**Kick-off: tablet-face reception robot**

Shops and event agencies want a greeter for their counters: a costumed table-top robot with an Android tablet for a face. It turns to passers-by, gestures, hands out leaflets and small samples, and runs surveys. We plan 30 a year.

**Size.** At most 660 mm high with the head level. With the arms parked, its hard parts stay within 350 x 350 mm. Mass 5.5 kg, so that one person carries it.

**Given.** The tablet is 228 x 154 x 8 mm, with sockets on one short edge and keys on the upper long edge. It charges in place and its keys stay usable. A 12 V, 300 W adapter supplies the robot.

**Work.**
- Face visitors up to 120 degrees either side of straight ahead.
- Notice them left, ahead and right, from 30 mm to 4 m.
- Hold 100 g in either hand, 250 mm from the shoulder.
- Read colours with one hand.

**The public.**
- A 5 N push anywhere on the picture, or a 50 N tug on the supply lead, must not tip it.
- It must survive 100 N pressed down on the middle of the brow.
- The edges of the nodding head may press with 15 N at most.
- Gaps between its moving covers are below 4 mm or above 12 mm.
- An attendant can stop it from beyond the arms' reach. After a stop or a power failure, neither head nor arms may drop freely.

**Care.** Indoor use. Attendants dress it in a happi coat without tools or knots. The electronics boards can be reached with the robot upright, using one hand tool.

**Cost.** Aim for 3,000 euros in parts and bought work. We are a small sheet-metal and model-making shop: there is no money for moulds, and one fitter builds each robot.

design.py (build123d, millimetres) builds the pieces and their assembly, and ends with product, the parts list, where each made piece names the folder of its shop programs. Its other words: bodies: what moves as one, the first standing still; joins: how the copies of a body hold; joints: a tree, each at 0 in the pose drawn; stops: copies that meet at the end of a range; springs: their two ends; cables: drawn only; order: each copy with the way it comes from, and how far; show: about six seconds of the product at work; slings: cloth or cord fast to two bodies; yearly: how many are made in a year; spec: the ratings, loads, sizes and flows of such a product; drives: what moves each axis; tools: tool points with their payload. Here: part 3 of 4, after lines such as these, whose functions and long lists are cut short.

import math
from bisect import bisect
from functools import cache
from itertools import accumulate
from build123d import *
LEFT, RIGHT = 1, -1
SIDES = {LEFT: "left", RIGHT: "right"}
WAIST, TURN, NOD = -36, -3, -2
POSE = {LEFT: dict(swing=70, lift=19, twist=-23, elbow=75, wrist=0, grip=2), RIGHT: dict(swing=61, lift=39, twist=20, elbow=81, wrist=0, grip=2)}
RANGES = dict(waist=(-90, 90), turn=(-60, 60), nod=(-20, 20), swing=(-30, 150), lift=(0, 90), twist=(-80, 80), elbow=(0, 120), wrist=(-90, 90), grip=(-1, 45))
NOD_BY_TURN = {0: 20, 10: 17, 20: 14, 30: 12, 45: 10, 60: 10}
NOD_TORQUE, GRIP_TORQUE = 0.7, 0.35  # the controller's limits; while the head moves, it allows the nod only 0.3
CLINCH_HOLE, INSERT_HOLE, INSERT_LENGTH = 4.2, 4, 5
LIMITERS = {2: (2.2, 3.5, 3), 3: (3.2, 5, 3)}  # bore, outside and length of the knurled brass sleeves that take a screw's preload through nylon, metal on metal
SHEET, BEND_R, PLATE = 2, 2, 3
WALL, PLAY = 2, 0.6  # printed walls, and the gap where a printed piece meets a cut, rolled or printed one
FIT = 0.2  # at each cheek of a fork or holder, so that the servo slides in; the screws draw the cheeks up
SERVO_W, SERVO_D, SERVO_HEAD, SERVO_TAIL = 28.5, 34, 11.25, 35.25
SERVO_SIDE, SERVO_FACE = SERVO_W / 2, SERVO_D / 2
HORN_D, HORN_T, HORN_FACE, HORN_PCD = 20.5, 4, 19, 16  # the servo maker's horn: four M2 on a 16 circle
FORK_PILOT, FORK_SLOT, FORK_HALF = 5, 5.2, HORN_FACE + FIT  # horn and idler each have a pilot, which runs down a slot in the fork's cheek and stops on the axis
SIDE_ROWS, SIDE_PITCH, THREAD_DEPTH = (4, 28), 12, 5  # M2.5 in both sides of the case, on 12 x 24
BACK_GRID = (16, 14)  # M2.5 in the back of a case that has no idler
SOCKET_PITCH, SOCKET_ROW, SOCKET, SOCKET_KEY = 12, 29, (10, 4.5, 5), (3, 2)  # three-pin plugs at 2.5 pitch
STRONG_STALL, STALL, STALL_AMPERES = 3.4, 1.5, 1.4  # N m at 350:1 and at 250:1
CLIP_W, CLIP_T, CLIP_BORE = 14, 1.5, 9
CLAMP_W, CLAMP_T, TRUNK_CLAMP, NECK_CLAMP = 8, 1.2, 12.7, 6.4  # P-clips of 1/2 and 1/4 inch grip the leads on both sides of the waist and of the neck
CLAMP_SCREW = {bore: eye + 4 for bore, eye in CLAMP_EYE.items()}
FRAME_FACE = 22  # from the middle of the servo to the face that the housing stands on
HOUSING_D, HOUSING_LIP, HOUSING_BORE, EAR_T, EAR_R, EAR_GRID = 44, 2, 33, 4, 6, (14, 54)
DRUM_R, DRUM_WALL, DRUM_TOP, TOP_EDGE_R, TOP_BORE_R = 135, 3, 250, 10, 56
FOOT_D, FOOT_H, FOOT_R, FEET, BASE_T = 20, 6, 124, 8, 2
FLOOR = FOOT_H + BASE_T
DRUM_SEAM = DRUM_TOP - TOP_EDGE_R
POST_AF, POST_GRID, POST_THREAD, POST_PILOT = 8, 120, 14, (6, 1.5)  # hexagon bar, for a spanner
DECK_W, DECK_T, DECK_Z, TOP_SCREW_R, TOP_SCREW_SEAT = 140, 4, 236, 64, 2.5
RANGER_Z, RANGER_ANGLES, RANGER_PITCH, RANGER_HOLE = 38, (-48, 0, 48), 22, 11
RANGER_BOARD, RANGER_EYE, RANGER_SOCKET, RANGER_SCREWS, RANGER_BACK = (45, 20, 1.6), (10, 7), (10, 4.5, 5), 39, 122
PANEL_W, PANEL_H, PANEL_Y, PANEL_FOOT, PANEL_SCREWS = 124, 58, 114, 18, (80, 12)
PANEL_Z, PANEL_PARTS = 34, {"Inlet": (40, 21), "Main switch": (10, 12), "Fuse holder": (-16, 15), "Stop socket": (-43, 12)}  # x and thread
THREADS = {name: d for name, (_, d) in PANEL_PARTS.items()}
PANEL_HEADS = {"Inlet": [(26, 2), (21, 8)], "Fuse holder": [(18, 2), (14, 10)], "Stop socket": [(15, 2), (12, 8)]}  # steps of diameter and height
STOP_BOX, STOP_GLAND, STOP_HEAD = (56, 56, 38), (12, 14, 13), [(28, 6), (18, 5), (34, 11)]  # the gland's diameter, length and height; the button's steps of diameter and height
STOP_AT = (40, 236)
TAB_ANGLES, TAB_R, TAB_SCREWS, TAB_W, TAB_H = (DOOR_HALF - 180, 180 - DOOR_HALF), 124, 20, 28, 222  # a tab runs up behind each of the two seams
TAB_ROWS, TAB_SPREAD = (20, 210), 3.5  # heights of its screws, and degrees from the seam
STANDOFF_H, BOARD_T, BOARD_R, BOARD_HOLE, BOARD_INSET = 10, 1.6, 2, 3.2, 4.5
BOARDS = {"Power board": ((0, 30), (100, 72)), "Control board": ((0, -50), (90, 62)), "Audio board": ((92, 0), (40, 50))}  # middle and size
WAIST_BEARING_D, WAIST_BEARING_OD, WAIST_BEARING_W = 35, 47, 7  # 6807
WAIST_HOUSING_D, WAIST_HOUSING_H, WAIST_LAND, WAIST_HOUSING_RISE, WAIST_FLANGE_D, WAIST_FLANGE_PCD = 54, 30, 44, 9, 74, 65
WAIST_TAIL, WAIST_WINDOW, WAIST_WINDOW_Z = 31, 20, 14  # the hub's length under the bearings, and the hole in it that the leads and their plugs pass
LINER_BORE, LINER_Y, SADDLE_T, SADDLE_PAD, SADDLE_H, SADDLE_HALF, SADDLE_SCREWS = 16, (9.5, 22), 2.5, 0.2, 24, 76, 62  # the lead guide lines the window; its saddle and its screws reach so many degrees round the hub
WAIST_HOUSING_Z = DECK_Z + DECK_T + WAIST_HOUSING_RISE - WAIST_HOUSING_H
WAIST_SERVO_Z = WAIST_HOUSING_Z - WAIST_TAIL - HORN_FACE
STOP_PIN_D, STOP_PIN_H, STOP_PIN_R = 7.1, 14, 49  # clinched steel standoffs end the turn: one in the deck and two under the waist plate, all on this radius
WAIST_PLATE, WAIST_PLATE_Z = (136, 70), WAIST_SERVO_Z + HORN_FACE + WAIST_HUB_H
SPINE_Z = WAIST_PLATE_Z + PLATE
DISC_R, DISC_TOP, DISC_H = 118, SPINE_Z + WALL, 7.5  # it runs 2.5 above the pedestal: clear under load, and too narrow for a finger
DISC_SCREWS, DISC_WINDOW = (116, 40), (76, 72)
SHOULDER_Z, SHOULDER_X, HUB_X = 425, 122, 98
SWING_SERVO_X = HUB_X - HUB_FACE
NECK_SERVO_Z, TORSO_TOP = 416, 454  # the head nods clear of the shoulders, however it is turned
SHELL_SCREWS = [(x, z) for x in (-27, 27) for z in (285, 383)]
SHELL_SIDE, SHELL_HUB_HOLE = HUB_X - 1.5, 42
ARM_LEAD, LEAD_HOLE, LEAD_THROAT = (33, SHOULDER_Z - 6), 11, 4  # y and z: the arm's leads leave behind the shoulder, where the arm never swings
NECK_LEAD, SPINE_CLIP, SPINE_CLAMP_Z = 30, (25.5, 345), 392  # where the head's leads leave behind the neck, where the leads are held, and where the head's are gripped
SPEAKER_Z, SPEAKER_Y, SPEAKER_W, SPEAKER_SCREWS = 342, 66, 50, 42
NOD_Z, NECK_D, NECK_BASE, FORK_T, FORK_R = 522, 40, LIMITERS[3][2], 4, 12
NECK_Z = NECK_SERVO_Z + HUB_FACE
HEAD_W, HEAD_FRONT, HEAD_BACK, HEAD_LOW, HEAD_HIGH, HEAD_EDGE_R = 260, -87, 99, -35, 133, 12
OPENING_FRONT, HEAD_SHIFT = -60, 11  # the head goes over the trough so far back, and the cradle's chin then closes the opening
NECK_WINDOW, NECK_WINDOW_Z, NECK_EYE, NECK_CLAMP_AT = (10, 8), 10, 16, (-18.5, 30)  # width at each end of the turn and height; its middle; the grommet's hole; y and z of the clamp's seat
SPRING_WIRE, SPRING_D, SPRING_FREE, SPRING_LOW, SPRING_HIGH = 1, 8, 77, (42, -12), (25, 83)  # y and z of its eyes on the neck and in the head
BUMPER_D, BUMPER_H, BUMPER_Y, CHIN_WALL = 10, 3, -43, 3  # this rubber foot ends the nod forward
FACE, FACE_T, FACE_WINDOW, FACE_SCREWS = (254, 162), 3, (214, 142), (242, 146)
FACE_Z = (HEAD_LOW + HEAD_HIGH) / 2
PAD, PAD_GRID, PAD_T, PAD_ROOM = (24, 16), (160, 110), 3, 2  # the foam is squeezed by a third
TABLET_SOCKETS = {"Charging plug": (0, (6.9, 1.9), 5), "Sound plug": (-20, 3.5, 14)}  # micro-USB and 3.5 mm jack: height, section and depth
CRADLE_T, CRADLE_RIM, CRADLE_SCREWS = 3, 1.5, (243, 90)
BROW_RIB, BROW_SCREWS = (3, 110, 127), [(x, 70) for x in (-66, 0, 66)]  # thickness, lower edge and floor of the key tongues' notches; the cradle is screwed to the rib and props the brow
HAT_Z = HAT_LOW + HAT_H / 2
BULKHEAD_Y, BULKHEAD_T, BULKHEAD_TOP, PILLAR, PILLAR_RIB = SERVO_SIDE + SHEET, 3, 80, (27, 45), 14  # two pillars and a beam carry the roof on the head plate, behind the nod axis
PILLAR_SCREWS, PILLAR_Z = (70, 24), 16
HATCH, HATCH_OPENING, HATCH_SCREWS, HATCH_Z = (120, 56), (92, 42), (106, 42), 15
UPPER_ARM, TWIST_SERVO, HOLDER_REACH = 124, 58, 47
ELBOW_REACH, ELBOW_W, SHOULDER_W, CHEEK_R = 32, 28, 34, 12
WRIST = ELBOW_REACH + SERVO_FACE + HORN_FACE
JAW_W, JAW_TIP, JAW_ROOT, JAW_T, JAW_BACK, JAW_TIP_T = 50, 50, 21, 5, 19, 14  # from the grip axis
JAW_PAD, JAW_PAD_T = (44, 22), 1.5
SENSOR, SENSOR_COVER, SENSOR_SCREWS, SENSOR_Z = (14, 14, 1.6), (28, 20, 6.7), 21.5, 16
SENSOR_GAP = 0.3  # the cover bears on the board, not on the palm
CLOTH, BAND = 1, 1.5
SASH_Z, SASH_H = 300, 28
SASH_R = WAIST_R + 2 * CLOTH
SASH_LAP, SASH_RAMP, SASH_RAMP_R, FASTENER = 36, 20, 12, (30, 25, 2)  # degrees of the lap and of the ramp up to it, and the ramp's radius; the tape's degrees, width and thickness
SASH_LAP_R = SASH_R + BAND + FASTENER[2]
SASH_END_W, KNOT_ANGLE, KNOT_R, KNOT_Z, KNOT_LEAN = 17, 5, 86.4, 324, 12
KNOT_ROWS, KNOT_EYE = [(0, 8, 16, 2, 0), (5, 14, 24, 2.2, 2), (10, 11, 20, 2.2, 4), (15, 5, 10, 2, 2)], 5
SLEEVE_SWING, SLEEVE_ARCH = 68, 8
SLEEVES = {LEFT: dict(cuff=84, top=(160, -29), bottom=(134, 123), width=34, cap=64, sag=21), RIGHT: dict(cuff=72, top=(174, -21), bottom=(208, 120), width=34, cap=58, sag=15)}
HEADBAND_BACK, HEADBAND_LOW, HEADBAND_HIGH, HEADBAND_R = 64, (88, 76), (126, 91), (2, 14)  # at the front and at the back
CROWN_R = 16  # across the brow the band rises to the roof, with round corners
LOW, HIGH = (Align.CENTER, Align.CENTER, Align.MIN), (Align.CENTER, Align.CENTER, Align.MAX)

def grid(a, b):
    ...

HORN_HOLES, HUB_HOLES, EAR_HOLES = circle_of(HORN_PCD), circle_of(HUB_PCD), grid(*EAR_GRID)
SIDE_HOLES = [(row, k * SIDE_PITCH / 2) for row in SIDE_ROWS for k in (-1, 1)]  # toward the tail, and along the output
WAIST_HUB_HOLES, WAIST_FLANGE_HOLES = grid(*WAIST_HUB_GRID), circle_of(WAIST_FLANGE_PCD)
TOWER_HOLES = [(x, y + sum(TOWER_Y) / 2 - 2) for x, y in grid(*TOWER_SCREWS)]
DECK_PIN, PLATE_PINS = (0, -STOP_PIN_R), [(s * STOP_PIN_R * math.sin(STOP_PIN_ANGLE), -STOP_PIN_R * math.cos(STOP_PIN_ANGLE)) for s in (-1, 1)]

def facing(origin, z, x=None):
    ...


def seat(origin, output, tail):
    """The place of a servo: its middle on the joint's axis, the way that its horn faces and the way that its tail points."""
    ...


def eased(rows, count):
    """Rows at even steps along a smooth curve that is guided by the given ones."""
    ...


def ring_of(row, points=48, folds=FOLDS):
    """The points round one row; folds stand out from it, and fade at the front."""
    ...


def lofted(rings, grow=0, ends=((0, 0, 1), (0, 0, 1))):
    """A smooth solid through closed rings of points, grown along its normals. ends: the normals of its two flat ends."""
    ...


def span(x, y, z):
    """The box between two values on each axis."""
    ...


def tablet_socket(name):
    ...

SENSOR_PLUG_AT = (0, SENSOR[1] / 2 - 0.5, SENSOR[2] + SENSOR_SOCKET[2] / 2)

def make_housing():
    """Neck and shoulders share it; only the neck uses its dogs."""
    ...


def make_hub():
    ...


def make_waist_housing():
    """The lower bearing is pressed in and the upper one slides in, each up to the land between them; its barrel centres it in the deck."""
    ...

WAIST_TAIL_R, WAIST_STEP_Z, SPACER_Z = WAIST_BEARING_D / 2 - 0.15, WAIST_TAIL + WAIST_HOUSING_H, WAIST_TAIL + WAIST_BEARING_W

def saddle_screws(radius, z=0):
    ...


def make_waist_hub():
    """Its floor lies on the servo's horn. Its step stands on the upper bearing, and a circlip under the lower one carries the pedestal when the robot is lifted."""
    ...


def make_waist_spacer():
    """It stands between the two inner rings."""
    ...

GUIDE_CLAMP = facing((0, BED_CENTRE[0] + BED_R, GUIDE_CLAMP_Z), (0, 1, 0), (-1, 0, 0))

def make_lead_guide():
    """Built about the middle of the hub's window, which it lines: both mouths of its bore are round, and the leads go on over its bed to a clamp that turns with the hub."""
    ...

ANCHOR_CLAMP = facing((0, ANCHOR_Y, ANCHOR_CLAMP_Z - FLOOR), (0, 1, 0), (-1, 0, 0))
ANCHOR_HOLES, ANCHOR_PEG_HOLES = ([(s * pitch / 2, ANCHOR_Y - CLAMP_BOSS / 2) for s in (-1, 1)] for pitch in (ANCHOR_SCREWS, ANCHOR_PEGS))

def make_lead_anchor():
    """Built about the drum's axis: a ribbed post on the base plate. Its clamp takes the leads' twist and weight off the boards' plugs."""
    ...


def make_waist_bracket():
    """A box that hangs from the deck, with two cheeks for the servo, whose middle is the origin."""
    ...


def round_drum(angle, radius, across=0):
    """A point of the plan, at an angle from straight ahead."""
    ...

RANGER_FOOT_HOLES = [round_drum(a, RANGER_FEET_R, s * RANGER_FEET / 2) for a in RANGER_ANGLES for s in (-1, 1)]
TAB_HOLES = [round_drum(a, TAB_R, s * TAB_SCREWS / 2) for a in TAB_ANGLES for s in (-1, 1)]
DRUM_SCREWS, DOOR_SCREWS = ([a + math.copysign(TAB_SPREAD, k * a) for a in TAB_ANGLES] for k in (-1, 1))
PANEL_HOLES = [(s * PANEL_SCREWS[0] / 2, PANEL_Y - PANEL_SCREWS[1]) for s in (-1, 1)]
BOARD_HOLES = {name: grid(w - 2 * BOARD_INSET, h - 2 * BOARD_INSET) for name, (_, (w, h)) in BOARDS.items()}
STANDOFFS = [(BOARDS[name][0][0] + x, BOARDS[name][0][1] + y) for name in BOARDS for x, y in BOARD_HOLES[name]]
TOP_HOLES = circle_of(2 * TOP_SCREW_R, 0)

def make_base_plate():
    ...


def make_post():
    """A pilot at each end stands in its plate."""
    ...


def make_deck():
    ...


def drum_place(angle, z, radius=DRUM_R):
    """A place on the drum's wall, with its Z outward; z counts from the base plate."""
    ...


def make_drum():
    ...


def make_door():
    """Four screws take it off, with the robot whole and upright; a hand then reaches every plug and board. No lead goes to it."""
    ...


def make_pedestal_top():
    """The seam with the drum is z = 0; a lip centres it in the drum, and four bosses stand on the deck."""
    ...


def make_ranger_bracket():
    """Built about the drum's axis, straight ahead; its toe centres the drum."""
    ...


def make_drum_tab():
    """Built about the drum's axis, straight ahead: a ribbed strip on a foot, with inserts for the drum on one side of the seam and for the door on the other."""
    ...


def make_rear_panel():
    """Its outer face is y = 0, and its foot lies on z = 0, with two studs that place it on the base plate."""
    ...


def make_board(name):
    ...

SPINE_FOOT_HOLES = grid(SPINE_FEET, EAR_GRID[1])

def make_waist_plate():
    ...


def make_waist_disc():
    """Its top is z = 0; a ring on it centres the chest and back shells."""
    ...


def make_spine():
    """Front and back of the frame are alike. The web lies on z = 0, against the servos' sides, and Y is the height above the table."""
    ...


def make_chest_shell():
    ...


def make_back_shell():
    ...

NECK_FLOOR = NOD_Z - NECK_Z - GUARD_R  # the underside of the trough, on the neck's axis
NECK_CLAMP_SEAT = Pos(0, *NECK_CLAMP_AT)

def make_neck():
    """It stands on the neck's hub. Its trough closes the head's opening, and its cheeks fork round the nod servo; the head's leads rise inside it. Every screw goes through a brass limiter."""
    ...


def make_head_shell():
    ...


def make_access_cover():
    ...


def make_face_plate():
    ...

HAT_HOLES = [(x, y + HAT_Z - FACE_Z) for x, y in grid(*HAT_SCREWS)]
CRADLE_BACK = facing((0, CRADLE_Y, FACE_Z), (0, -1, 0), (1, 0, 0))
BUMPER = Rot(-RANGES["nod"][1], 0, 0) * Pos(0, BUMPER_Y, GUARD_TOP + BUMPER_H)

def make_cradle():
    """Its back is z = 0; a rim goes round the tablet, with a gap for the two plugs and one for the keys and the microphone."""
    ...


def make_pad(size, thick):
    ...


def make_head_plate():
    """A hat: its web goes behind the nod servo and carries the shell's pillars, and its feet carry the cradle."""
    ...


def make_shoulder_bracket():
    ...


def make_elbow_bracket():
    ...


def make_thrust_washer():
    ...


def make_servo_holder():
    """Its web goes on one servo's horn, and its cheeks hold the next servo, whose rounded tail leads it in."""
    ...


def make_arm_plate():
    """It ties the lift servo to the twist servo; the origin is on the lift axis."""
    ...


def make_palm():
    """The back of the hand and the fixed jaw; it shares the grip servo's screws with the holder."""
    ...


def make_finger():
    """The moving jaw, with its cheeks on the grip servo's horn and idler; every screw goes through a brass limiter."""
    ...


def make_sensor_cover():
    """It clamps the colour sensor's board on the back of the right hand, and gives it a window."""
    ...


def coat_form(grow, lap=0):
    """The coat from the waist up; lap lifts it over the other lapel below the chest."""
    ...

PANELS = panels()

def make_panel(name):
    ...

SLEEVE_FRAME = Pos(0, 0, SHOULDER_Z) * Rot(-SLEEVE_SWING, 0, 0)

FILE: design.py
@cache
def armhole(points):
    """The edge of the left armhole in the sleeve's frame, from the top of the sleeve round its outer side."""
    cut = (coat_form(0) & span((HUB_X, 200), (-200, 200), (0, 600))).faces().filter_by(Plane.YZ).sort_by(SortBy.AREA)[-1].outer_wire()
    edge = [(SLEEVE_FRAME.inverse() * Pos(cut @ (k / 720))).position for k in range(720)]
    middle = sum(edge, Vector()) / len(edge)
    return [min(edge, key=lambda p: -(p - middle).normalized().dot(Vector(0, -math.cos(t), math.sin(t)))) for t in (2 * math.pi * k / points for k in range(points))]


@cache
def sleeve_form(s, grow, points=48, steps=14):
    """A wide sleeve that leaves the armhole, turns along the upper arm and hangs from it in soft folds."""
    sleeve, lift = SLEEVES[s], math.radians(POSE[s]["lift"])
    top, bottom = (Vector(*sleeve[end], -sleeve["cuff"]) for end in ("top", "bottom"))
    along, shares, lines = Vector(math.sin(lift), 0, -math.cos(lift)), [i / steps for i in range(steps + 1)], []
    for k, root in enumerate(armhole(points)):
        t = 2 * math.pi * k / points
        cuff = top + (bottom - top) * (1 - math.cos(t)) / 2 + Vector(sleeve["width"] * math.sin(t) * (1 + 0.55 * math.cos(t)), 0, 0)
        pull = (cuff - root).length / 150
        guides = [root, root + Vector(sleeve["cap"] * pull, 0, 0), cuff - along * 50 * pull, cuff]
        line = [sum((p * math.comb(3, j) * f**j * (1 - f) ** (3 - j) for j, p in enumerate(guides)), Vector()) for f in shares]
        fold = [3 * math.sin(5 * t + 7 * f) * (math.sin(math.pi * f) * math.sin(t)) ** 2 * (1 - math.cos(t)) for f in shares]
        sag = [sleeve["sag"] * ((1 + math.cos(t - 0.3)) / 2) ** 8 * math.sin(math.pi * f**1.3) ** 6 for f in shares]  # onto the lift servo
        arch = [SLEEVE_ARCH * ((1 + math.cos(t - 1.1)) / 2) ** 2 * math.sin(math.pi * f**0.55) ** 2 for f in shares]  # over the shoulder bracket
        lines.append([p + Vector(x, down - 0.8 * up, 0.8 * up) for p, x, down, up in zip(line, fold, sag, arch)])
    return lofted([[Vector(s * p.X, p.Y, p.Z) for p in ring] for ring in zip(*lines)], grow, ((1, 0, 0), (0, 0, 1)))


def skin(outer, inner):
    """The cloth between two lofts, open at both of their flat ends."""
    ends = [form.faces().filter_by(GeomType.PLANE) for form in (outer, inner)]
    rims = [Face(end.outer_wire(), [ends[1].sort_by_distance(end.center())[0].outer_wire()]) for end in ends[0]]
    with BuildPart() as cloth:
        add(Solid(Shell([*rims, *(face for form in (outer, inner) for face in form.faces().filter_by(GeomType.BSPLINE))])))
    return cloth.part


def make_sleeve(s):
    return skin(sleeve_form(s, CLOTH), sleeve_form(s, 0))


def sash_ramp():
    """The straights before and after the ramp's bend, which take the band from its own radius out to that of the lap."""
    turn, tangent = math.radians(SASH_RAMP), SASH_RAMP_R * math.tan(math.radians(SASH_RAMP / 2))
    return [(SASH_LAP_R - SASH_R * math.cos(turn)) / math.sin(turn) - tangent, (SASH_R - SASH_LAP_R * math.cos(turn)) / math.sin(turn) - tangent]


SASH_START = 180 - SASH_LAP / 2  # degrees round the waist, from straight ahead


def make_sash():
    """It goes once round the waist from the back, and on over its own beginning."""
    def spot(angle, radius, along=0):
        return round_drum(SASH_START + angle, radius, along)

    def edge(out):
        (before, after), leaves = sash_ramp(), 360 - SASH_RAMP
        with BuildLine() as line:
            ThreePointArc(*[spot(leaves * k / 2, SASH_R + out) for k in range(3)])
            Line(spot(leaves, SASH_R + out), spot(leaves, SASH_R + out, before))
            RadiusArc(spot(leaves, SASH_R + out, before), spot(0, SASH_LAP_R + out, -after), -SASH_RAMP_R - out)
            Line(spot(0, SASH_LAP_R + out, -after), spot(0, SASH_LAP_R + out))
            ThreePointArc(*[spot(SASH_LAP * k / 2, SASH_LAP_R + out) for k in range(3)])
        return line.line

    with BuildPart() as sash:
        with BuildSketch():
            with BuildLine():
                add([edge(0), edge(BAND)])
                for angle, radius in ((0, SASH_R), (SASH_LAP, SASH_LAP_R)):
                    Line(spot(angle, radius), spot(angle, radius + BAND))
            make_face()
        extrude(amount=SASH_H)
    return sash.part


def make_fastener():
    """Hook tape and loop tape as they lie closed, in the sash's lap."""
    arc, wide, thick = FASTENER
    with BuildPart() as tape:
        with BuildSketch(Plane.XZ.rotated((0, 0, 90 - arc / 2))):
            with Locations((SASH_LAP_R, SASH_H / 2)):
                Rectangle(thick, wide, align=(Align.MAX, Align.CENTER))
        revolve(axis=Axis.Z, revolution_arc=arc)
    return tape.part


@cache
def knot_form(grow):
    return lofted([ring_of(row, 24, 5) for row in eased(KNOT_ROWS, 10)], grow)


def knot_core():
    return knot_form(0) & span((-50, 50), (-50, 50), (BAND, KNOT_ROWS[-1][0] - BAND))


def make_knot():
    """The cloth is gathered under it, and sewn to the sash there."""
    with BuildPart() as knot:
        add(knot_form(BAND))
        add(knot_core(), mode=Mode.SUBTRACT)
        Cone(KNOT_EYE / 2, KNOT_EYE / 2 + BAND, BAND, align=LOW, mode=Mode.SUBTRACT)
    return knot.part


def headband_edge(heights, y):
    """The height of the band's upper or lower edge at y."""
    return heights[0] + (heights[1] - heights[0]) * (y - HEAD_FRONT) / (HEADBAND_BACK - HEAD_FRONT)


def headband_crown():
    with BuildSketch() as crown:
        with Locations((0, HEAD_HIGH)):
            RectangleRounded(HEAD_W, 3 * CROWN_R, CROWN_R, align=(Align.CENTER, Align.MAX))
            Rectangle(HEAD_W - 2 * HEADBAND_R[0], CROWN_R, align=(Align.CENTER, Align.MAX), mode=Mode.INTERSECT)
    return crown.sketch


def make_headband():
    with BuildPart() as band:
        with BuildSketch(Plane.XY.offset(HEADBAND_LOW[1] - 5)) as plan:
            with Locations((0, HEAD_FRONT)):
                Rectangle(HEAD_W, HEADBAND_BACK - HEAD_FRONT, align=(Align.CENTER, Align.MIN))
            for row, r in zip((0, -1), HEADBAND_R):
                fillet(plan.vertices().group_by(Axis.Y)[row], r)
            loop = plan.face()
            offset(amount=BAND)
            add(loop, mode=Mode.SUBTRACT)
        extrude(amount=HEAD_HIGH)
        ends = (HEAD_FRONT - 5, HEADBAND_BACK + 5)
        with BuildSketch(Plane.YZ):
            Polygon(*[(y, headband_edge(HEADBAND_LOW, y)) for y in ends], *[(y, headband_edge(HEADBAND_HIGH, y)) for y in ends[::-1]], align=None)
        extrude(amount=HEAD_W, both=True, mode=Mode.INTERSECT)
        with BuildSketch(Plane.XZ.offset(-HEAD_FRONT)):
            add(headband_crown())
        extrude(amount=BAND)
    return band.part


TORSO = Rot(0, 0, WAIST)
NECK = TORSO * Rot(0, 0, TURN)
HEAD = NECK * Pos(0, 0, NOD_Z) * Rot(NOD, 0, 0)


def arm_links(s):
    """The frame of each link of an arm, on its joint; the arm runs along -Z."""
    pose = POSE[s]
    shoulder = TORSO * Pos(s * SHOULDER_X, 0, SHOULDER_Z) * Rot(-pose["swing"], 0, 0)
    upper = shoulder * Rot(0, -s * pose["lift"], 0)
    elbow = upper * Pos(0, 0, -UPPER_ARM) * Rot(0, 0, s * pose["twist"])
    forearm = elbow * Rot(-pose["elbow"], 0, 0)
    hand = forearm * Pos(0, 0, -WRIST - HOLDER_REACH) * Rot(0, 0, s * pose["wrist"])
    return {"shoulder": shoulder, "upper arm": upper, "elbow": elbow, "forearm": forearm, "hand": hand, "finger": hand * Rot(-pose["grip"], 0, 0)}


LINKS = {"pedestal": Pos(), "torso": TORSO, "neck": NECK, "head": HEAD, **{f"{side} {name}": link for s, side in SIDES.items() for name, link in arm_links(s).items()}}
X, Y, Z = Vector(1, 0, 0), Vector(0, 1, 0), Vector(0, 0, 1)


def point(place, *at):
    return [round(v, 3) for v in (place * Pos(*at)).position]


def way(place, direction):
    return [round(v, 5) for v in (place * Pos(Vector(direction))).position - place.position]


# ================================================================ Building it, step by step
PLACES, BODIES, JOINS, JOINTS, DRIVES, STOPS, STEPS = {}, {name: [] for name in LINKS}, [], [], [], [], [[]]


def lay(piece, body, *places):
    """Copies of a piece on a link, at places in that link's frame; gives their names."""
    known = PLACES.setdefault(piece, [])
    names = [f"{piece}-{len(known) + k + 1}" for k in range(len(places))]
    known += [LINKS[body] * place for place in places]
    BODIES[body] += names
    return names


def step(names, body, source, travel):
    STEPS[-1].append({"put": names, "from": way(LINKS[body], source), "travel": travel})
    return names


def put(piece, body, place, source, travel):
    return step(lay(piece, body, place), body, source, travel)[0]


def drive_in(piece, body, places, into=None):
    """Screws, nuts and inserts, each coming along its own axis; those that are pressed into a piece are joined to it."""
    # Every screw that goes into metal has a locking patch on its thread, which is not drawn
    names, ways = lay(piece, body, *places), {}
    for name, place in zip(names, places):
        ways.setdefault(tuple(v + 0.0 for v in way(place, -Z if piece in ("Standoff", "Stud", "Stop pin") else Z)), []).append(name)
    for source, batch in ways.items():
        step(batch, body, source, 14)
    JOINS.extend([name, into, "press"] for name in names if into)
    return names


def aside():
    STEPS.append([])


def bring(group, body, source, travel, first=None):
    """first: a short move out of its place, before it leaves toward source."""
    steps = STEPS.pop()
    STEPS[-1].append({"group": group, "steps": steps})
    if first is None:
        step([f"@{group}"], body, source, travel)
    else:
        STEPS[-1].append({"put": [f"@{group}"], "path": [way(LINKS[body], move) for move in (first, source * travel)]})


def on(place, spots, z=0, flip=False):
    """Places on a face of a frame, with their Z out of that face."""
    return [place * Pos(x, y, z) * Rot(180 * flip, 0, 0) for x, y in spots]


def side_places(servo, proud, sides=(-1, 1)):
    return [servo * facing((s * (SERVO_SIDE + proud), -row, z), (s, 0, 0)) for s in sides for row, z in SIDE_HOLES]


SERVOS = {"Strong servo": (True, False), "Strong idler servo": (True, True), "Servo": (False, False), "Idler servo": (False, True)}  # strong, with an idler
SEATS = {}


def socket_toward(joint, direction):
    """Which of a servo's sockets lies that way, in its link's frame."""
    return 1 if Vector(way(SEATS[joint][1], X)).dot(direction) > 0 else -1


def servo(kind, joint, fixed, moving, place, axis, source, case_moves=False, last=None):
    """A servo on the link fixed, and the joint that it drives; place and axis are in the frame of the link that has the case. The last servo of a chain has one plug, on the side last."""
    holder, turned = (moving, fixed) if case_moves else (fixed, moving)
    name = joint.split()[-1]
    angle = {"waist": WAIST, "turn": TURN, "nod": NOD}.get(name) if name in ("waist", "turn", "nod") else POSE[LEFT if joint.startswith("left") else RIGHT][name]
    horn = LINKS[turned].inverse() * LINKS[holder] * place * Rot(0, 0, angle * Vector(axis).dot(Vector(way(place, Z))) * (-1 if case_moves else 1))
    pair = step(lay(f"{kind} case", holder, place) + lay(f"{kind} output", turned, horn), holder, source, 60)
    JOINTS.append({"name": joint, "type": "hinge", "on": fixed, "moves": moving, "at": point(LINKS[holder] * place), "axis": way(LINKS[holder], axis), "range": [v - angle for v in RANGES[name]]})
    rated, peak = (1, STRONG_STALL) if SERVOS[kind][0] else (0.35, STALL)
    DRIVES.append({"joint": joint, "by": pair[::-1] if case_moves else pair, "rated": rated, "peak": peak, "speed": {"waist": 60, "nod": 60, "swing": 70, "lift": 70}.get(name, 90), "brake": False,
                   **({"torque_limit": NOD_TORQUE, "range_by_neck_turn": list(NOD_BY_TURN.items())} if name == "nod" else {"torque_limit": GRIP_TORQUE} if name == "grip" else {})})
    SEATS[joint] = (holder, place)
    used = (-1, 1) if last is None else [socket_toward(joint, last)]
    plugs = lay("Servo plug", holder, *on(place, [(k * SOCKET_PITCH / 2, -SOCKET_ROW) for k in used], SOCKET[2] - SERVO_FACE))
    JOINS.extend([plug, pair[0], "press"] for plug in step(plugs, holder, way(place, -Z), 7))  # each plug comes crimped on its lead
    return horn


def horn_screws(body, horn, both=False):
    drive_in("Horn screw", body, on(horn, HORN_HOLES, FORK_HALF + SHEET) + on(horn, HORN_HOLES, -FORK_HALF - SHEET, True) if both else on(horn, HORN_HOLES, HORN_FACE + SHEET))


def limited(horn):
    """The places of the limiters in a nylon fork, and of the screws on them."""
    face = FORK_HALF + LIMITERS[2][2]
    return on(horn, HORN_HOLES, face) + on(horn, HORN_HOLES, -face, True)


def clamp_leads(bore, body, place, screw):
    put("Trunk clamp" if bore == TRUNK_CLAMP else "Neck lead clamp", body, place, way(place, Z), 16)
    drive_in(screw, body, on(place, [(CLAMP_SCREW[bore], 0)], 2 * CLAMP_T))

def cartridge(joint, moving, horn):
    """Housing, bearing and hub on a servo that lies in the frame."""
    fixed, place = SEATS[joint]
    out, frame = way(place, Z), place * Pos(0, 0, FRAME_FACE) * Rot(0, 0, 90)
    aside()
    housing = put("Bearing housing", fixed, frame, out, 20)
    outer, inner = step(lay("Bearing outer ring", fixed, frame * Pos(0, 0, HOUSING_LIP)) + lay("Bearing inner ring", moving, horn * Pos(0, 0, FRAME_FACE + HOUSING_LIP)), fixed, out, 20)
    hub = put("Hub", moving, horn * Pos(0, 0, HORN_FACE), way(horn, Z), 30)
    JOINS.extend([[outer, housing, "press"], [inner, hub, "press"]])
    bring(f"{joint} bearing", fixed, out, 20)
    horn_screws(moving, horn)
    drive_in("Screw M3x8", fixed, on(frame, EAR_HOLES, EAR_T))


def build_pedestal():
    """The back stays open until the leads of torso, arms and head are plugged in."""
    here, floor = "pedestal", Pos(0, 0, FLOOR)
    base = put("Base plate", here, Pos(0, 0, FOOT_H), Z, 20)
    drive_in("Standoff", here, on(Pos(), STANDOFFS, FOOT_H), base)
    JOINS.extend([foot, base, "glue"] for foot in step(lay("Foot", here, *on(Pos(), [round_drum(360 * (k + 0.5) / FEET, FOOT_R) for k in range(FEET)], FOOT_H)), here, -Z, 10))
    for name, (middle, _) in BOARDS.items():
        place = Pos(*middle, FOOT_H + STANDOFF_H)
        put(name, here, place, Z, 30)
        drive_in("Screw M3x6", here, on(place, BOARD_HOLES[name], BOARD_T))
    for k, angle in enumerate(RANGER_ANGLES):
        aside()
        put("Ranger bracket", here, floor * Rot(0, 0, angle), Z, 20)
        place = ranger_place(angle)
        ranger = put("Ranger", here, place, way(place, Z), 20)
        JOINS.append([put("Ranger plug", here, place * Pos(0, 0, -2), way(place, -Z), 20), ranger, "press"])
        drive_in("Small tapping screw", here, on(place, [(s * RANGER_SCREWS / 2, 0) for s in (-1, 1)], RANGER_BOARD[2]))
        bring(f"ranger {k + 1}", here, Z, 60)
    for side, angle in zip(("right", "left"), TAB_ANGLES):
        aside()
        tab = put("Drum tab", here, floor * Rot(0, 0, angle), Z, 30)
        drive_in("Insert", here, [floor * drum_place(angle + s * TAB_SPREAD, z, DRUM_R - DRUM_WALL) for s in (-1, 1) for z in TAB_ROWS], tab)
        bring(f"{side} drum tab", here, Z, 30)
    put("Lead anchor", here, floor, Z, 30)
    drive_in("Tapping screw", here, on(Pos(), RANGER_FOOT_HOLES + TAB_HOLES + ANCHOR_HOLES, FOOT_H, True))
    aside()
    panel = put("Rear panel", here, Pos(0, PANEL_Y, FLOOR), Z, 20)
    drive_in("Stud", here, on(floor, PANEL_HOLES, SHEET, True), panel)
    for name, (x, d) in PANEL_PARTS.items():
        source = Y if name in PANEL_HEADS else -Y
        put(name, here, panel_place(name), source, 50)
        put(f"Panel nut M{d}", here, facing((x, PANEL_Y - SHEET * (name in PANEL_HEADS), PANEL_Z), -source, X), -source, 50)
    bring("rear panel", here, Z, 70)
    drive_in("Nut M3", here, on(Pos(), PANEL_HOLES, FOOT_H, True))
    step(lay("Post", here, *on(floor, grid(POST_GRID, POST_GRID))), here, Z, 30)
    drive_in("Screw M4x12", here, on(Pos(), grid(POST_GRID, POST_GRID), FOOT_H, True))
    build_waist()
    drive_in("Screw M4x12", here, on(Pos(), grid(POST_GRID, POST_GRID), DECK_Z + DECK_T))
    put("Drum", here, floor, Z, DRUM_TOP + 10)
    drive_in("Screw M3x8", here, [floor * drum_place(angle, z) for angle in DRUM_SCREWS for z in TAB_ROWS])
    put("Pedestal top", here, Pos(0, 0, DRUM_SEAM), Z, 30)
    drive_in("Screw M3x8", here, on(Pos(), TOP_HOLES, DRUM_SEAM + TOP_SCREW_SEAT))


GUIDE = Pos(0, 0, WAIST_HOUSING_Z - WAIST_TAIL + WAIST_WINDOW_Z)


def waist_bearing(place):
    return step(lay("Waist bearing outer ring", "pedestal", place) + lay("Waist bearing inner ring", "torso", place), "pedestal", -Z, 70)


def build_waist():
    """The deck is built aside; the servo is centred by the hub before its bracket is screwed tight."""
    here, bottom = "pedestal", Pos(0, 0, WAIST_HOUSING_Z)
    aside()
    deck = put("Deck", here, Pos(0, 0, DECK_Z), Z, 20)
    drive_in("Clinch nut", here, on(Pos(), TOP_HOLES + WAIST_FLANGE_HOLES, DECK_Z, True), deck)
    drive_in("Stop pin", here, on(Pos(), [DECK_PIN], DECK_Z), deck)
    aside()
    housing = put("Waist housing", here, bottom, Z, 20)
    JOINS.append([waist_bearing(bottom)[0], housing, "press"])
    aside()
    hub = put("Waist hub", "torso", bottom * Pos(0, 0, -WAIST_TAIL), Z, 20)
    JOINS.append([waist_bearing(bottom * Pos(0, 0, WAIST_HOUSING_H - WAIST_BEARING_W))[1], hub, "press"])
    put("Waist spacer", "torso", bottom * Pos(0, 0, WAIST_BEARING_W), -Z, 70)
    bring("waist hub", "torso", Z, 80)
    JOINS.append([put("Circlip", "torso", bottom, -Z, 40), hub, "snap"])
    bring("waist bearing", here, Z, 70)
    drive_in("Screw M3x12", here, on(Pos(), WAIST_FLANGE_HOLES, DECK_Z + DECK_T + EAR_T))
    put("Lead guide", "torso", GUIDE, Y, 30)
    drive_in("Servo screw", "torso", [GUIDE * screw for screw in saddle_screws(WAIST_TAIL_R + SADDLE_T + SADDLE_PAD)])
    aside()
    place = seat((0, 0, WAIST_SERVO_Z), Z, -Y)
    put("Waist bracket", here, Pos(0, 0, WAIST_SERVO_Z), Z, 20)
    horn = servo("Strong servo", "waist", here, "torso", place, Z, Y, last=X)
    drive_in("Servo screw", here, side_places(place, FIT + SHEET))
    bring("waist servo", here, -Z, 80)
    horn_screws("torso", horn)
    drive_in("Tapping screw", here, on(Pos(), TOWER_HOLES, DECK_Z + DECK_T))
    bring("deck", here, Z, 100)


def close_pedestal():
    here, floor = "pedestal", Pos(0, 0, FLOOR)
    clamp_leads(TRUNK_CLAMP, "torso", GUIDE * GUIDE_CLAMP, "Tapping screw")
    clamp_leads(TRUNK_CLAMP, here, floor * ANCHOR_CLAMP, "Tapping screw")
    put("Door", here, floor, Y, 60)
    drive_in("Screw M3x8", here, [floor * drum_place(angle, z) for angle in DOOR_SCREWS for z in TAB_ROWS])
    for plug, name in (("Supply plug", "Inlet"), ("Stop plug", "Stop socket")):
        put(plug, here, panel_place(name) * Pos(0, 0, PANEL_HEADS[name][0][1]), Y, 20)
    step(lay("Stop box", here, Pos(*STOP_AT)) + lay("Stop button", here, Pos(*STOP_AT, STOP_BOX[2])), here, Z, 20)


def ranger_place(angle):
    return Rot(0, 0, angle) * facing((0, -RANGER_BACK, RANGER_Z), -Y, X)


def panel_place(name):
    return facing((PANEL_PARTS[name][0], PANEL_Y, PANEL_Z), Y, -X)


def spine_clip(s):
    return facing((s * SPINE_CLIP[0], SERVO_SIDE + SHEET, SPINE_CLIP[1]), Y, -X)


def grommet(s):
    return facing((s * SHELL_SIDE, *ARM_LEAD), s * X, s * Y)


SPINE_CLAMP = facing((0, SERVO_SIDE + SHEET, SPINE_CLAMP_Z), Y, -X)
ARM_CLIP = facing((0, SERVO_TAIL, -TWIST_SERVO), Y, -X)
SPEAKER = facing((0, -SPEAKER_Y, SPEAKER_Z), -Y, X)


def build_torso():
    here = "torso"
    aside()
    plate = put("Waist plate", here, Pos(0, 0, WAIST_PLATE_Z), Z, 20)
    drive_in("Clinch nut", here, on(Pos(), SPINE_FOOT_HOLES + grid(*DISC_SCREWS), WAIST_PLATE_Z, True), plate)
    drive_in("Stop pin", here, on(Pos(), PLATE_PINS, SPINE_Z, True), plate)
    bring("waist plate", here, Z, 20)
    drive_in("Screw M3x8", here, on(Pos(), WAIST_HUB_HOLES, SPINE_Z))
    put("Waist disc", here, Pos(0, 0, DISC_TOP), Z, 30)
    drive_in("Screw M3x8", here, on(Pos(), grid(*DISC_SCREWS), DISC_TOP))
    aside()
    places = {"turn": seat((0, 0, NECK_SERVO_Z), Z, X), **{s: seat((s * SWING_SERVO_X, 0, SHOULDER_Z), s * X, -Z) for s in SIDES}}
    for k in (-1, 1):
        aside()
        spine = put("Spine", here, facing((0, k * SERVO_SIDE, 0), k * Y, -k * X), k * Y, 20)
        ears = [place * Pos(0, 0, FRAME_FACE - SHEET) * Rot(0, 0, 90) for place in places.values()]
        nuts = [nut for ear in ears for nut in on(ear, EAR_HOLES, 0, True) if nut.position.Y * k > 0]
        spots = SHELL_SCREWS + [(-CLAMP_SCREW[NECK_CLAMP], SPINE_CLAMP_Z)] * (k > 0)
        drive_in("Clinch nut", here, nuts + [facing((x, k * SERVO_SIDE, z), -k * Y) for x, z in spots], spine)
        bring("front spine" if k < 0 else "back spine", here, k * Y, 30)
        if k < 0:
            horns = {s: servo("Strong servo", f"{side} swing", here, f"{side} shoulder", places[s], -X, Y) for s, side in SIDES.items()}
            horns["turn"] = servo("Servo", "neck turn", here, "neck", places["turn"], Z, Y)
        drive_in("Servo screw", here, [screw for place in places.values() for screw in side_places(place, SHEET) if screw.position.Y * k > 0])
    for s, side in SIDES.items():
        cartridge(f"{side} swing", f"{side} shoulder", horns[s])
    cartridge("neck turn", "neck", horns["turn"])
    bring("frame", here, Z, 30)
    drive_in("Screw M3x8", here, on(Pos(), SPINE_FOOT_HOLES, SPINE_Z + SHEET))
    JOINS.extend([clip, spine, "glue"] for clip in step(lay("Cable clip", here, *map(spine_clip, SIDES)), here, Y, 20))
    clamp_leads(NECK_CLAMP, here, SPINE_CLAMP, "Screw M3x8")
    aside()
    put("Chest shell", here, Pos(), -Y, 20)
    put("Speaker", here, SPEAKER, Y, 80)
    drive_in("Tapping screw", here, on(SPEAKER, grid(SPEAKER_SCREWS, SPEAKER_SCREWS), -2, True))
    bring("chest", here, -Y, 100)
    put("Back shell", here, Pos(), Y, 100)
    for s in SIDES:
        put("Grommet", here, grommet(s), s * X, 10)
    put("Grommet", here, Pos(0, NECK_LEAD, TORSO_TOP), Z, 10)
    drive_in("Screw M3x8", here, [facing((x, k * (SERVO_SIDE + SHEET + 3), z), k * Y) for k in (-1, 1) for x, z in SHELL_SCREWS])


def build_arm(s):
    shoulder, upper, elbow, forearm, hand, finger = (f"{SIDES[s]} {name}" for name in arm_links(s))
    out, side = s * X, SIDES[s]
    bracket = facing((s * (HUB_X - SHOULDER_X), 0, 0), out, Y)
    put("Shoulder bracket", shoulder, bracket, out, 20)
    drive_in("Screw M3x6", shoulder, on(bracket, HUB_HOLES, SHEET))
    aside()
    lift, twist, bend = seat((0, 0, 0), -Y, -Z), seat((0, 0, -TWIST_SERVO), -Z, Y), seat((0, 0, 0), -out, Z)
    lift_horn = servo("Strong idler servo", f"{side} lift", shoulder, upper, lift, -s * Y, Z, case_moves=True, last=-out)
    for k in (-1, 1):
        put("Arm plate", upper, facing((k * (SERVO_SIDE + SHEET / 2) - SHEET / 2, 0, 0), X, Y), k * X, 20)
        if k < 0:
            twist_horn = servo("Servo", f"{side} twist", upper, elbow, twist, s * Z, X)
        drive_in("Servo screw", upper, [screw for place in (lift, twist) for screw in side_places(place, SHEET) if screw.position.X * k > 0])
    JOINS.append([put("Cable clip", upper, ARM_CLIP, Y, 20), DRIVES[-1]["by"][0], "glue"])
    put("Thrust washer", upper, twist * Pos(0, 0, SERVO_FACE), -Z, 10)
    put("Servo holder", elbow, facing((0, 0, HOLDER_REACH), -Z, Y), -Z, 20)
    horn_screws(elbow, twist_horn)
    elbow_horn = servo("Idler servo", f"{side} elbow", elbow, forearm, bend, -X, -Z, last=Y)
    drive_in("Servo screw", elbow, side_places(bend, FIT + SHEET))
    bring(f"{side} upper arm", shoulder, out, 60)
    horn_screws(shoulder, lift_horn, True)
    aside()
    web, wrist, grip = facing((0, 0, -ELBOW_REACH), Z, X), seat((0, 0, -ELBOW_REACH - SERVO_FACE), -Z, out), seat((0, 0, 0), -out, Z)
    put("Elbow bracket", forearm, web, Z, 20)
    wrist_horn = servo("Servo", f"{side} wrist", forearm, hand, wrist, s * Z, -Z)
    drive_in("Servo screw", forearm, on(wrist, grid(*BACK_GRID), -SERVO_FACE - SHEET, True))
    put("Thrust washer", forearm, wrist * Pos(0, 0, SERVO_FACE), -Z, 10)
    put("Servo holder", hand, facing((0, 0, HOLDER_REACH), -Z, Y), -Z, 20)
    horn_screws(hand, wrist_horn)
    grip_horn = servo("Idler servo", f"{side} grip", hand, finger, grip, -X, -Z, last=Y)
    drive_in("Servo screw", hand, [screw for screw in side_places(grip, FIT + SHEET) if screw.position.Y < 0])
    palm = put("Palm", hand, Pos(), Y, 30)
    drive_in("Palm screw", hand, [screw for screw in side_places(grip, FIT + 2 * SHEET) if screw.position.Y > 0])
    pad = (0, JAW_PAD_T, JAW_PAD[1] / 2 + 2 - JAW_TIP)
    JOINS.append([put("Jaw pad", hand, facing(pad, -Y, X), -Y, 10), palm, "glue"])
    aside()
    jaw = put("Finger", finger, Pos(), -Y, 30)
    drive_in("Horn limiter", finger, limited(grip_horn), jaw)
    JOINS.append([put("Jaw pad", finger, Rot(0, 0, 180) * facing(pad, -Y, X), Y, 10), jaw, "glue"])
    bring(f"{side} finger", finger, -Y, 50)
    drive_in("Long horn screw", finger, limited(grip_horn))
    if s == RIGHT:
        sensor = put("Colour sensor", hand, SENSOR_PLACE, Y, 10)
        JOINS.append([put("Sensor plug", hand, SENSOR_PLACE * Pos(*SENSOR_PLUG_AT), way(SENSOR_PLACE, Y), 10), sensor, "press"])
        put("Sensor cover", hand, SENSOR_PLACE * Pos(0, 0, SENSOR_GAP), Y, 10)
        drive_in("Sensor screw", hand, on(SENSOR_PLACE, [(k * SENSOR_SCREWS / 2, 0) for k in (-1, 1)], SENSOR_GAP + SENSOR_COVER[2] - 2))
    bring(f"{side} forearm", forearm, -Z, 40)
    horn_screws(forearm, elbow_horn, True)


SENSOR_PLACE = facing((0, SERVO_SIDE + FIT + SHEET + JAW_T, SENSOR_Z), Y, -X)
FRONT = facing((0, HEAD_FRONT, FACE_Z), -Y, X)
SPRING_FOOT, SPRING_HEAD = (Rot(-NOD, 0, 0) * Pos(0, *SPRING_LOW)).position, Vector(0, *SPRING_HIGH)  # in the head's frame


def build_head():
    here = "head"
    nod, foot = seat((0, 0, 0), X, Z), on(Pos(), HUB_HOLES, NECK_Z + NECK_BASE)
    fork = limited(Pos(0, 0, NOD_Z) * nod)
    aside()
    neck = put("Neck", "neck", Pos(0, 0, NECK_Z), Z, 20)
    drive_in("Horn limiter", "neck", fork, neck)
    drive_in("Neck limiter", "neck", foot, neck)
    bring("neck", "neck", Z, 20)
    drive_in("Screw M3x8", "neck", foot)
    put("Neck grommet", "neck", Pos(0, 0, NECK_Z + NECK_FLOOR + WALL), Z, 30)
    clamp_leads(NECK_CLAMP, "neck", Pos(0, 0, NECK_Z) * NECK_CLAMP_SEAT, "Tapping screw")
    servo("Strong idler servo", "neck nod", "neck", here, nod, X, Z, case_moves=True, last=Y)
    drive_in("Long horn screw", "neck", fork)
    aside()
    shell = put("Head shell", here, Pos(), Z, 20)
    hatch, pillars = facing((0, HEAD_BACK - WALL, HATCH_Z), Y, X), facing((0, BULKHEAD_Y, PILLAR_Z), Y, X)
    drive_in("Insert", here, on(FRONT, grid(*FACE_SCREWS), -FACE_T) + on(CRADLE_BACK, BROW_SCREWS) + on(hatch, grid(*HATCH_SCREWS)), shell)  # they are knurled, and melted in
    aside()
    hat = put("Head plate", here, facing((0, BULKHEAD_Y, HAT_Z), -Y, X), Y, 20)
    drive_in("Clinch nut", here, on(CRADLE_BACK, HAT_HOLES, -SHEET, True) + on(pillars, grid(*PILLAR_SCREWS), -SHEET, True), hat)
    bring("head plate", here, -Y, 120)
    drive_in("Screw M3x8", here, on(pillars, grid(*PILLAR_SCREWS), BULKHEAD_T))
    bring("head", here, Z, 90, first=Y * HEAD_SHIFT)
    drive_in("Servo screw", here, [screw for screw in side_places(nod, SHEET) if screw.position.Y > 0])
    spring = lay("Balance spring", here, facing(SPRING_FOOT, SPRING_HEAD - SPRING_FOOT, X))
    STEPS[-1].append({"put": spring, "path": [way(HEAD, move) for move in (Y * 16, X * 80, Y * -150)]})
    aside()
    cradle, bumper = put("Cradle", here, CRADLE_BACK, -Y, 20), put("Bumper", here, BUMPER, way(BUMPER, -Z), 10)
    JOINS.extend([pad, cradle, "glue"] for pad in [bumper, *step(lay("Tablet pad", here, *on(CRADLE_BACK, grid(*PAD_GRID), CRADLE_T)), here, -Y, 20)])
    STOPS.append({"joint": "neck nod", "at": RANGES["nod"][1] - NOD, "between": [bumper, neck]})
    bring("cradle", here, -Y, 60)
    drive_in("Screw M3x8", here, on(CRADLE_BACK, HAT_HOLES + BROW_SCREWS, CRADLE_T))
    drive_in("Tapping screw", here, on(CRADLE_BACK, grid(*CRADLE_SCREWS), CRADLE_T))
    aside()
    glass = FRONT * Pos(0, 0, -FACE_T)
    tablet, display = step(lay("Tablet", here, glass) + lay("Tablet display", here, glass), here, -Y, 30)
    JOINS.append([tablet, display, "glue"])
    JOINS.extend([put(name, here, glass * tablet_socket(name), X, 20), tablet, "press"] for name in TABLET_SOCKETS)
    bring("tablet", here, -Y, 30)
    put("Face plate", here, FRONT * Pos(0, 0, -FACE_T), -Y, 20)
    drive_in("Face screw", here, on(FRONT, grid(*FACE_SCREWS)))
    put("Access cover", here, hatch, Y, 20)
    drive_in("Screw M3x8", here, on(hatch, grid(*HATCH_SCREWS), WALL))


def dress():
    def wrap(piece, body, place, how="tied"):
        STEPS[-1].append({"put": lay(piece, body, place), "in_place": how})

    # The coat is sewn first. It is open down the front: it goes over the arms from behind, and only the sash keeps it shut. Here each panel is laid on by itself
    for name, panel in PANELS.items():
        if "sash" not in name:
            wrap(name, "torso", panel[3])
    # A sleeve hangs from its armhole, drapes on the arm and folds aside for it; here it keeps one shape and rests on the upper arm
    for side in SIDES.values():
        wrap(f"Sleeve {side}", f"{side} upper arm", LINKS[f"{side} upper arm"].inverse() * TORSO * SLEEVE_FRAME, "threaded")
    # The sash is ready-tied, so that any attendant can dress the robot: it is wound on from the front and closed at the back
    for name in ("Sash", "Sash fastener"):
        wrap(name, "torso", Pos(0, -CLOTH, SASH_Z))
    for name in ("Long sash end", "Short sash end"):
        wrap(name, "torso", PANELS[name][3])
    wrap("Sash knot", "torso", Rot(0, 0, KNOT_ANGLE) * facing((0, -KNOT_R, KNOT_Z), -Y, X) * Rot(0, 0, -KNOT_LEAN))
    wrap("Headband", "head", Pos())
    seams = [("Coat back", "Collar"), ("Coat back", "Coat skirt"), ("Sash", "Sash fastener"), ("Sash", "Long sash end"), ("Long sash end", "Short sash end"), ("Short sash end", "Sash knot")]
    for side in SIDES.values():
        seams += [(f"Coat front {side}", other) for other in ("Coat back", f"Skirt front {side}", f"Lapel {side}", f"Sleeve {side}")] + [("Coat back", f"Sleeve {side}")]
        seams += [(f"Skirt front {side}", other) for other in ("Coat skirt", f"Lapel tail {side}", f"Coat flap {side}")]
    JOINS.extend([f"{a}-1", f"{b}-1", "sew"] for a, b in seams)
    JOINS.extend([["Sash-1", "Coat back-1", "tie"], ["Coat back-1", "Back shell-1", "rests"], ["Headband-1", "Head shell-1", "tie"]])
    JOINS.extend([f"Sleeve {side}-1", f"Strong idler servo case-{k + 1}", "rests"] for k, side in enumerate(SIDES.values()))


build_pedestal()
build_torso()
for hand_side in SIDES:
    build_arm(hand_side)
build_head()
close_pedestal()
dress()

WHITE, BLACK, PINK = "#ebe6d8 paint", "#1c1c1e plastic", "#f0307f fabric"
MADE = {
    "Base plate": ("aluminium 5052-H32", WHITE), "Post": ("aluminium 6061-T6", "aluminium"), "Deck": ("aluminium 5052-H32", "aluminium"), "Waist bracket": ("PA12", BLACK),
    "Waist housing": ("aluminium 6061-T6", "aluminium"), "Waist hub": ("aluminium 6061-T6", "aluminium"), "Waist spacer": ("aluminium 6061-T6", "aluminium"),
    "Lead guide": ("PA12", BLACK), "Lead anchor": ("PA12", BLACK), "Door": ("ABS", "#ebe6d8 plastic"),
    "Drum": ("ABS", "#ebe6d8 plastic"), "Pedestal top": ("PA12", WHITE), "Ranger bracket": ("PA12", BLACK), "Drum tab": ("PA12", BLACK), "Rear panel": ("aluminium 5052-H32", "aluminium"),
    **{name: ("FR4", "green") for name in BOARDS}, "Bearing housing": ("aluminium 6061-T6", "aluminium"), "Hub": ("aluminium 6061-T6", "aluminium"),
    "Waist plate": ("aluminium 5052-H32", "aluminium"), "Waist disc": ("PA12", WHITE), "Spine": ("aluminium 5052-H32", "aluminium"), "Chest shell": ("PA12", WHITE), "Back shell": ("PA12", WHITE),
    "Neck": ("PA12", WHITE), "Head shell": ("PA12", WHITE), "Head plate": ("aluminium 5052-H32", "aluminium"), "Cradle": ("PA12", BLACK), "Tablet pad": ("foam", "dark grey foam"),
    "Face plate": ("ABS", "#0c0c0e plastic"), "Access cover": ("ABS", "#ebe6d8 plastic"),
    **{name: ("aluminium 5052-H32", "#1e1e20 anodised aluminium") for name in ("Shoulder bracket", "Arm plate", "Servo holder", "Elbow bracket")},
    "Thrust washer": ("acetal (POM)", "#e4e2da plastic"), "Palm": ("PA12", BLACK), "Finger": ("PA12", BLACK), "Sensor cover": ("PA12", BLACK), "Jaw pad": ("rubber", "dark grey rubber"),
    **{name: ("fabric", PINK if name.startswith(("Coat", "Skirt")) else "#c8925a fabric" if "sash" in name else "#19191b fabric") for name in PANELS},
    "Sleeve left": ("fabric", PINK), "Sleeve right": ("fabric", PINK), "Sash": ("fabric", "#c8925a fabric"), "Sash knot": ("fabric", "#c8925a fabric"), "Headband": ("fabric", "#efeaee fabric"),
}


def tapped(d, pitch, places, depth):
    return [{"male": False, "d": d, "pitch": pitch, "from": point(place), "to": point(place, 0, 0, -depth)} for place in places]


def servo_pieces(kind):
    """The strong servo has a metal case; the other's is nylon, with brass nuts for its threads."""
    strong, idler = SERVOS[kind]
    name = f"bus servo 12 V {STALL_AMPERES} A, {STRONG_STALL if strong else STALL} N m, {350 if strong else 250}:1, magnetic encoder, settable current limit, output in ball bearings, {'horn and idler' if idler else 'horn'}"
    holes = side_places(Pos(), 0) + ([] if idler else on(Pos(), grid(*BACK_GRID), -SERVO_FACE, True))
    horns = on(Pos(), HORN_HOLES, HORN_FACE) + (on(Pos(), HORN_HOLES, -HORN_FACE, True) if idler else [])
    return {f"{kind} case": {"bought": name, "finish": "#222224 anodised aluminium" if strong else "#222224 plastic", "material": "aluminium 6061-T6" if strong else "PA6-GF30", "grams": 77 if strong else 52,
                             "threads": tapped(2.5, 0.45, holes, THREAD_DEPTH)},
            f"{kind} output": {"bought": name, "finish": "aluminium", "material": "aluminium 6061-T6", "grams": 9 if idler else 5, "threads": tapped(2, 0.4, horns, HORN_T)}}


def panel_piece(name, title, finish, grams, *spans):
    """spans: where its thread runs, from the panel's face."""
    return {"bought": title, "finish": finish, "grams": grams, "threads": [{"male": True, "d": THREADS[name], "pitch": 1, "from": [0, 0, a], "to": [0, 0, b]} for a, b in spans or [(0, -9)]]}


STOP_NAME = "desk stop switch in its box, latching mushroom head, normally closed, 3 A, with 2 m of lead"
TABLET_NAME, BLACK_STEEL = "Android tablet 8.9 inch, 5 V 2 A, with camera, microphone and protected battery", "blackened steel"
BOUGHT = {
    **{piece: facts for kind in SERVOS for piece, facts in servo_pieces(kind).items()},
    "Servo plug": {"bought": "keyed 3-pin plug, 2.5 pitch, 3 A", "finish": "white plastic", "material": "PA6", "grams": 0.3},
    "Ranger plug": {"bought": "keyed 4-pin plug, 2.0 pitch, 2 A", "finish": "white plastic", "material": "PA6", "grams": 0.3},
    "Charging plug": {"bought": "angled micro-USB plug, 2 A, four cores", "finish": "black plastic", "grams": 2}, "Sound plug": {"bought": "angled 3.5 mm jack plug", "finish": "black plastic", "grams": 3},
    "Supply plug": {"bought": "keyed 2-pin cable plug with screw ring and cord grip, 30 A", "finish": "black plastic", "grams": 14, "threads": tapped(THREADS["Inlet"], 1, [Pos(0, 0, 8)], 8)},
    "Cable clip": {"bought": f"self-adhesive cable clip, {CLIP_BORE} mm", "finish": "black plastic", "material": "PA6", "grams": 0.6},
    **{name: {"bought": f"slit grommet for a hole of {hole} in a wall of {WALL}", "finish": "black rubber", "material": "rubber", "grams": 0.4} for name, hole in (("Grommet", LEAD_HOLE), ("Neck grommet", NECK_EYE))},
    **{name: {"bought": f"nylon P-clip, {bore} mm, for an M3 screw", "finish": "black plastic", "material": "PA6", "grams": 0.7} for name, bore in (("Trunk clamp", TRUNK_CLAMP), ("Neck lead clamp", NECK_CLAMP))},
    **{name: {"bought": "knurled compression limiter for M{}, {} x {} x {}".format(d, *LIMITERS[d]), "finish": "brass", "material": "brass C360"} for name, d in (("Horn limiter", 2), ("Neck limiter", 3))},
    "Balance spring": {"bought": f"extension spring with hooks, wire {SPRING_WIRE}, {SPRING_D} across, {SPRING_FREE} free, 0.45 N/mm, 4 N of initial tension", "finish": "steel", "material": "spring steel", "flexible": True, "grams": 9},
    "Sash fastener": {"bought": f"sew-on hook-and-loop tape, {FASTENER[1]} wide", "finish": "#c8925a fabric", "material": "fabric", "grams": 1},
    "Stop box": {"bought": STOP_NAME, "finish": "#e8c020 plastic", "grams": 55}, "Stop button": {"bought": STOP_NAME, "finish": "red plastic", "grams": 25},
    "Stop plug": {"bought": "keyed 2-pin cable plug with screw ring and cord grip, 12 mm, 5 A", "finish": "nickel", "grams": 8, "threads": tapped(THREADS["Stop socket"], 1, [Pos(0, 0, 8)], 8)},
    **{f"Bearing {ring} ring": {"bought": "double-row angular contact ball bearing 3805-2RS, 25 x 37 x 10", "finish": "steel", "material": "bearing steel 100Cr6", "grams": grams} for ring, grams in (("outer", 22), ("inner", 12))},
    **{f"Waist bearing {ring} ring": {"bought": "ball bearing 6807-2RS, 35 x 47 x 7", "finish": "steel", "material": "bearing steel 100Cr6", "grams": grams} for ring, grams in (("outer", 16), ("inner", 12))},
    "Circlip": {"bought": "circlip DIN 471, 35 x 1.5", "finish": BLACK_STEEL, "material": "spring steel", "flexible": True, "grams": 4},
    "Sensor plug": {"bought": "keyed 4-pin plug, 1.0 pitch, 1 A", "finish": "white plastic", "material": "PA6", "grams": 0.1},
    "Tablet": {"bought": TABLET_NAME, "finish": "#101012 plastic", "grams": 335}, "Tablet display": {"bought": TABLET_NAME, "finish": "#a9c0ee plastic", "grams": 90},
    "Ranger": {"bought": "ultrasonic ranger module 5 V 15 mA, 30 to 4000 mm", "finish": "#18181a plastic", "grams": 7},
    "Colour sensor": {"bought": "RGB colour sensor module 5 V 20 mA, I2C", "finish": "blue plastic", "grams": 1},
    "Speaker": {"bought": "loudspeaker 50 mm, 8 ohm 2 W", "finish": "black plastic", "grams": 32},
    "Inlet": panel_piece("Inlet", "keyed DC inlet socket 2-pin 30 A, 21 mm", "black plastic", 12, (0, -9), (10, 2)), "Fuse holder": panel_piece("Fuse holder", "panel fuse holder with slow 15 A fuse 6.3 x 32", "black plastic", 12),
    "Main switch": panel_piece("Main switch", "toggle switch 12 V 30 A", "nickel", 20, (8, -SHEET)), "Stop socket": panel_piece("Stop socket", "keyed socket 2-pin 5 A, 12 mm", "nickel", 6, (0, -9), (10, 2)),
    **{f"Panel nut M{d}": {"bought": f"panel nut M{d}x1", "finish": "nickel", "material": "brass C360", "grams": 2, "threads": tapped(d, 1, [Pos(0, 0, 3)], 3)} for d in THREADS.values()},
    "Foot": {"bought": f"FOOT {FOOT_D}x{FOOT_H}"}, "Bumper": {"bought": f"FOOT {BUMPER_D}x{BUMPER_H}"}, "Stud": {"bought": "STUD M3x8"}, "Nut M3": {"bought": "ISO4032 M3"},
    "Clinch nut": {"bought": "CLINCH M3"}, "Standoff": {"bought": f"STANDOFF M3x{STANDOFF_H}"}, "Insert": {"bought": f"INSERT M3x{INSERT_LENGTH}"},
    "Stop pin": {"bought": f"STANDOFF M4x{STOP_PIN_H}"},
    "Horn screw": {"bought": "ISO4762 M2x5", "finish": "stainless steel"}, "Long horn screw": {"bought": "ISO4762 M2x6", "finish": "stainless steel"},
    "Servo screw": {"bought": "ISO7380 M2.5x6", "finish": BLACK_STEEL}, "Palm screw": {"bought": "ISO7380 M2.5x8", "finish": BLACK_STEEL},
    **{f"Screw M3x{length}": {"bought": f"ISO7380 M3x{length}"} for length in (6, 8, 12)}, "Face screw": {"bought": "ISO10642 M3x8", "finish": "stainless steel"},
    "Screw M4x12": {"bought": "flanged button head screw M4 x 12, to part 2 of ISO 7380", "finish": BLACK_STEEL, "material": "bolt steel 23MnB4", "grams": 1.8,
                    "threads": [{"male": True, "d": 4, "pitch": 0.7, "from": [0, 0, 0], "to": [0, 0, -12]}]},
    "Tapping screw": {"bought": "TAPPING 2.9x9.5"}, "Small tapping screw": {"bought": "TAPPING 2.2x6.5"}, "Sensor screw": {"bought": "TAPPING 2.2x9.5", "finish": BLACK_STEEL},
}


def copies(piece, shape):
    return [place * shape for place in PLACES[piece]]


if __name__ == "__main__":
    assembly = Compound(children=[
        *copies("Base plate", make_base_plate()),  # Base plate
        *copies("Post", make_post()),  # Post
        *copies("Deck", make_deck()),  # Deck
        *copies("Waist bracket", make_waist_bracket()),  # Waist bracket
        *copies("Waist housing", make_waist_housing()),  # Waist housing
        *copies("Waist hub", make_waist_hub()),  # Waist hub
        *copies("Waist spacer", make_waist_spacer()),  # Waist spacer
        *copies("Lead guide", make_lead_guide()),  # Lead guide
        *copies("Lead anchor", make_lead_anchor()),  # Lead anchor
        *copies("Drum", make_drum()),  # Drum
        *copies("Door", make_door()),  # Door
        *copies("Pedestal top", make_pedestal_top()),  # Pedestal top
        *copies("Ranger bracket", make_ranger_bracket()),  # Ranger bracket
        *copies("Drum tab", make_drum_tab()),  # Drum tab
        *copies("Rear panel", make_rear_panel()),  # Rear panel
        *copies("Power board", make_board("Power board")),  # Power board
        *copies("Control board", make_board("Control board")),  # Control board
        *copies("Audio board", make_board("Audio board")),  # Audio board
        *copies("Bearing housing", make_housing()),  # Bearing housing

        *copies("Hub", make_hub()),  # Hub
        *copies("Waist plate", make_waist_plate()),  # Waist plate
        *copies("Waist disc", make_waist_disc()),  # Waist disc
        *copies("Spine", make_spine()),  # Spine
        *copies("Chest shell", make_chest_shell()),  # Chest shell
        *copies("Back shell", make_back_shell()),  # Back shell
        *copies("Neck", make_neck()),  # Neck
        *copies("Head shell", make_head_shell()),  # Head shell
        *copies("Head plate", make_head_plate()),  # Head plate
        *copies("Cradle", make_cradle()),  # Cradle
        *copies("Face plate", make_face_plate()),  # Face plate
        *copies("Access cover", make_access_cover()),  # Access cover
        *copies("Shoulder bracket", make_shoulder_bracket()),  # Shoulder bracket
        *copies("Arm plate", make_arm_plate()),  # Arm plate
        *copies("Servo holder", make_servo_holder()),  # Servo holder
        *copies("Elbow bracket", make_elbow_bracket()),  # Elbow bracket
        *copies("Thrust washer", make_thrust_washer()),  # Thrust washer
        *copies("Palm", make_palm()),  # Palm
        *copies("Finger", make_finger()),  # Finger
        *copies("Sensor cover", make_sensor_cover()),  # Sensor cover
        *copies("Tablet pad", make_pad(PAD, PAD_T)),  # Tablet pad
        *copies("Jaw pad", make_pad(JAW_PAD, JAW_PAD_T)),  # Jaw pad
        *copies("Coat back", make_panel("Coat back")),  # Coat back
        *copies("Coat front left", make_panel("Coat front left")),  # Coat front left
        *copies("Coat front right", make_panel("Coat front right")),  # Coat front right
        *copies("Coat skirt", make_panel("Coat skirt")),  # Coat skirt
        *copies("Skirt front left", make_panel("Skirt front left")),  # Skirt front left
        *copies("Skirt front right", make_panel("Skirt front right")),  # Skirt front right
        *copies("Coat flap left", make_panel("Coat flap left")),  # Coat flap left
        *copies("Coat flap right", make_panel("Coat flap right")),  # Coat flap right
        *copies("Collar", make_panel("Collar")),  # Collar
        *copies("Lapel left", make_panel("Lapel left")),  # Lapel left
        *copies("Lapel right", make_panel("Lapel right")),  # Lapel right
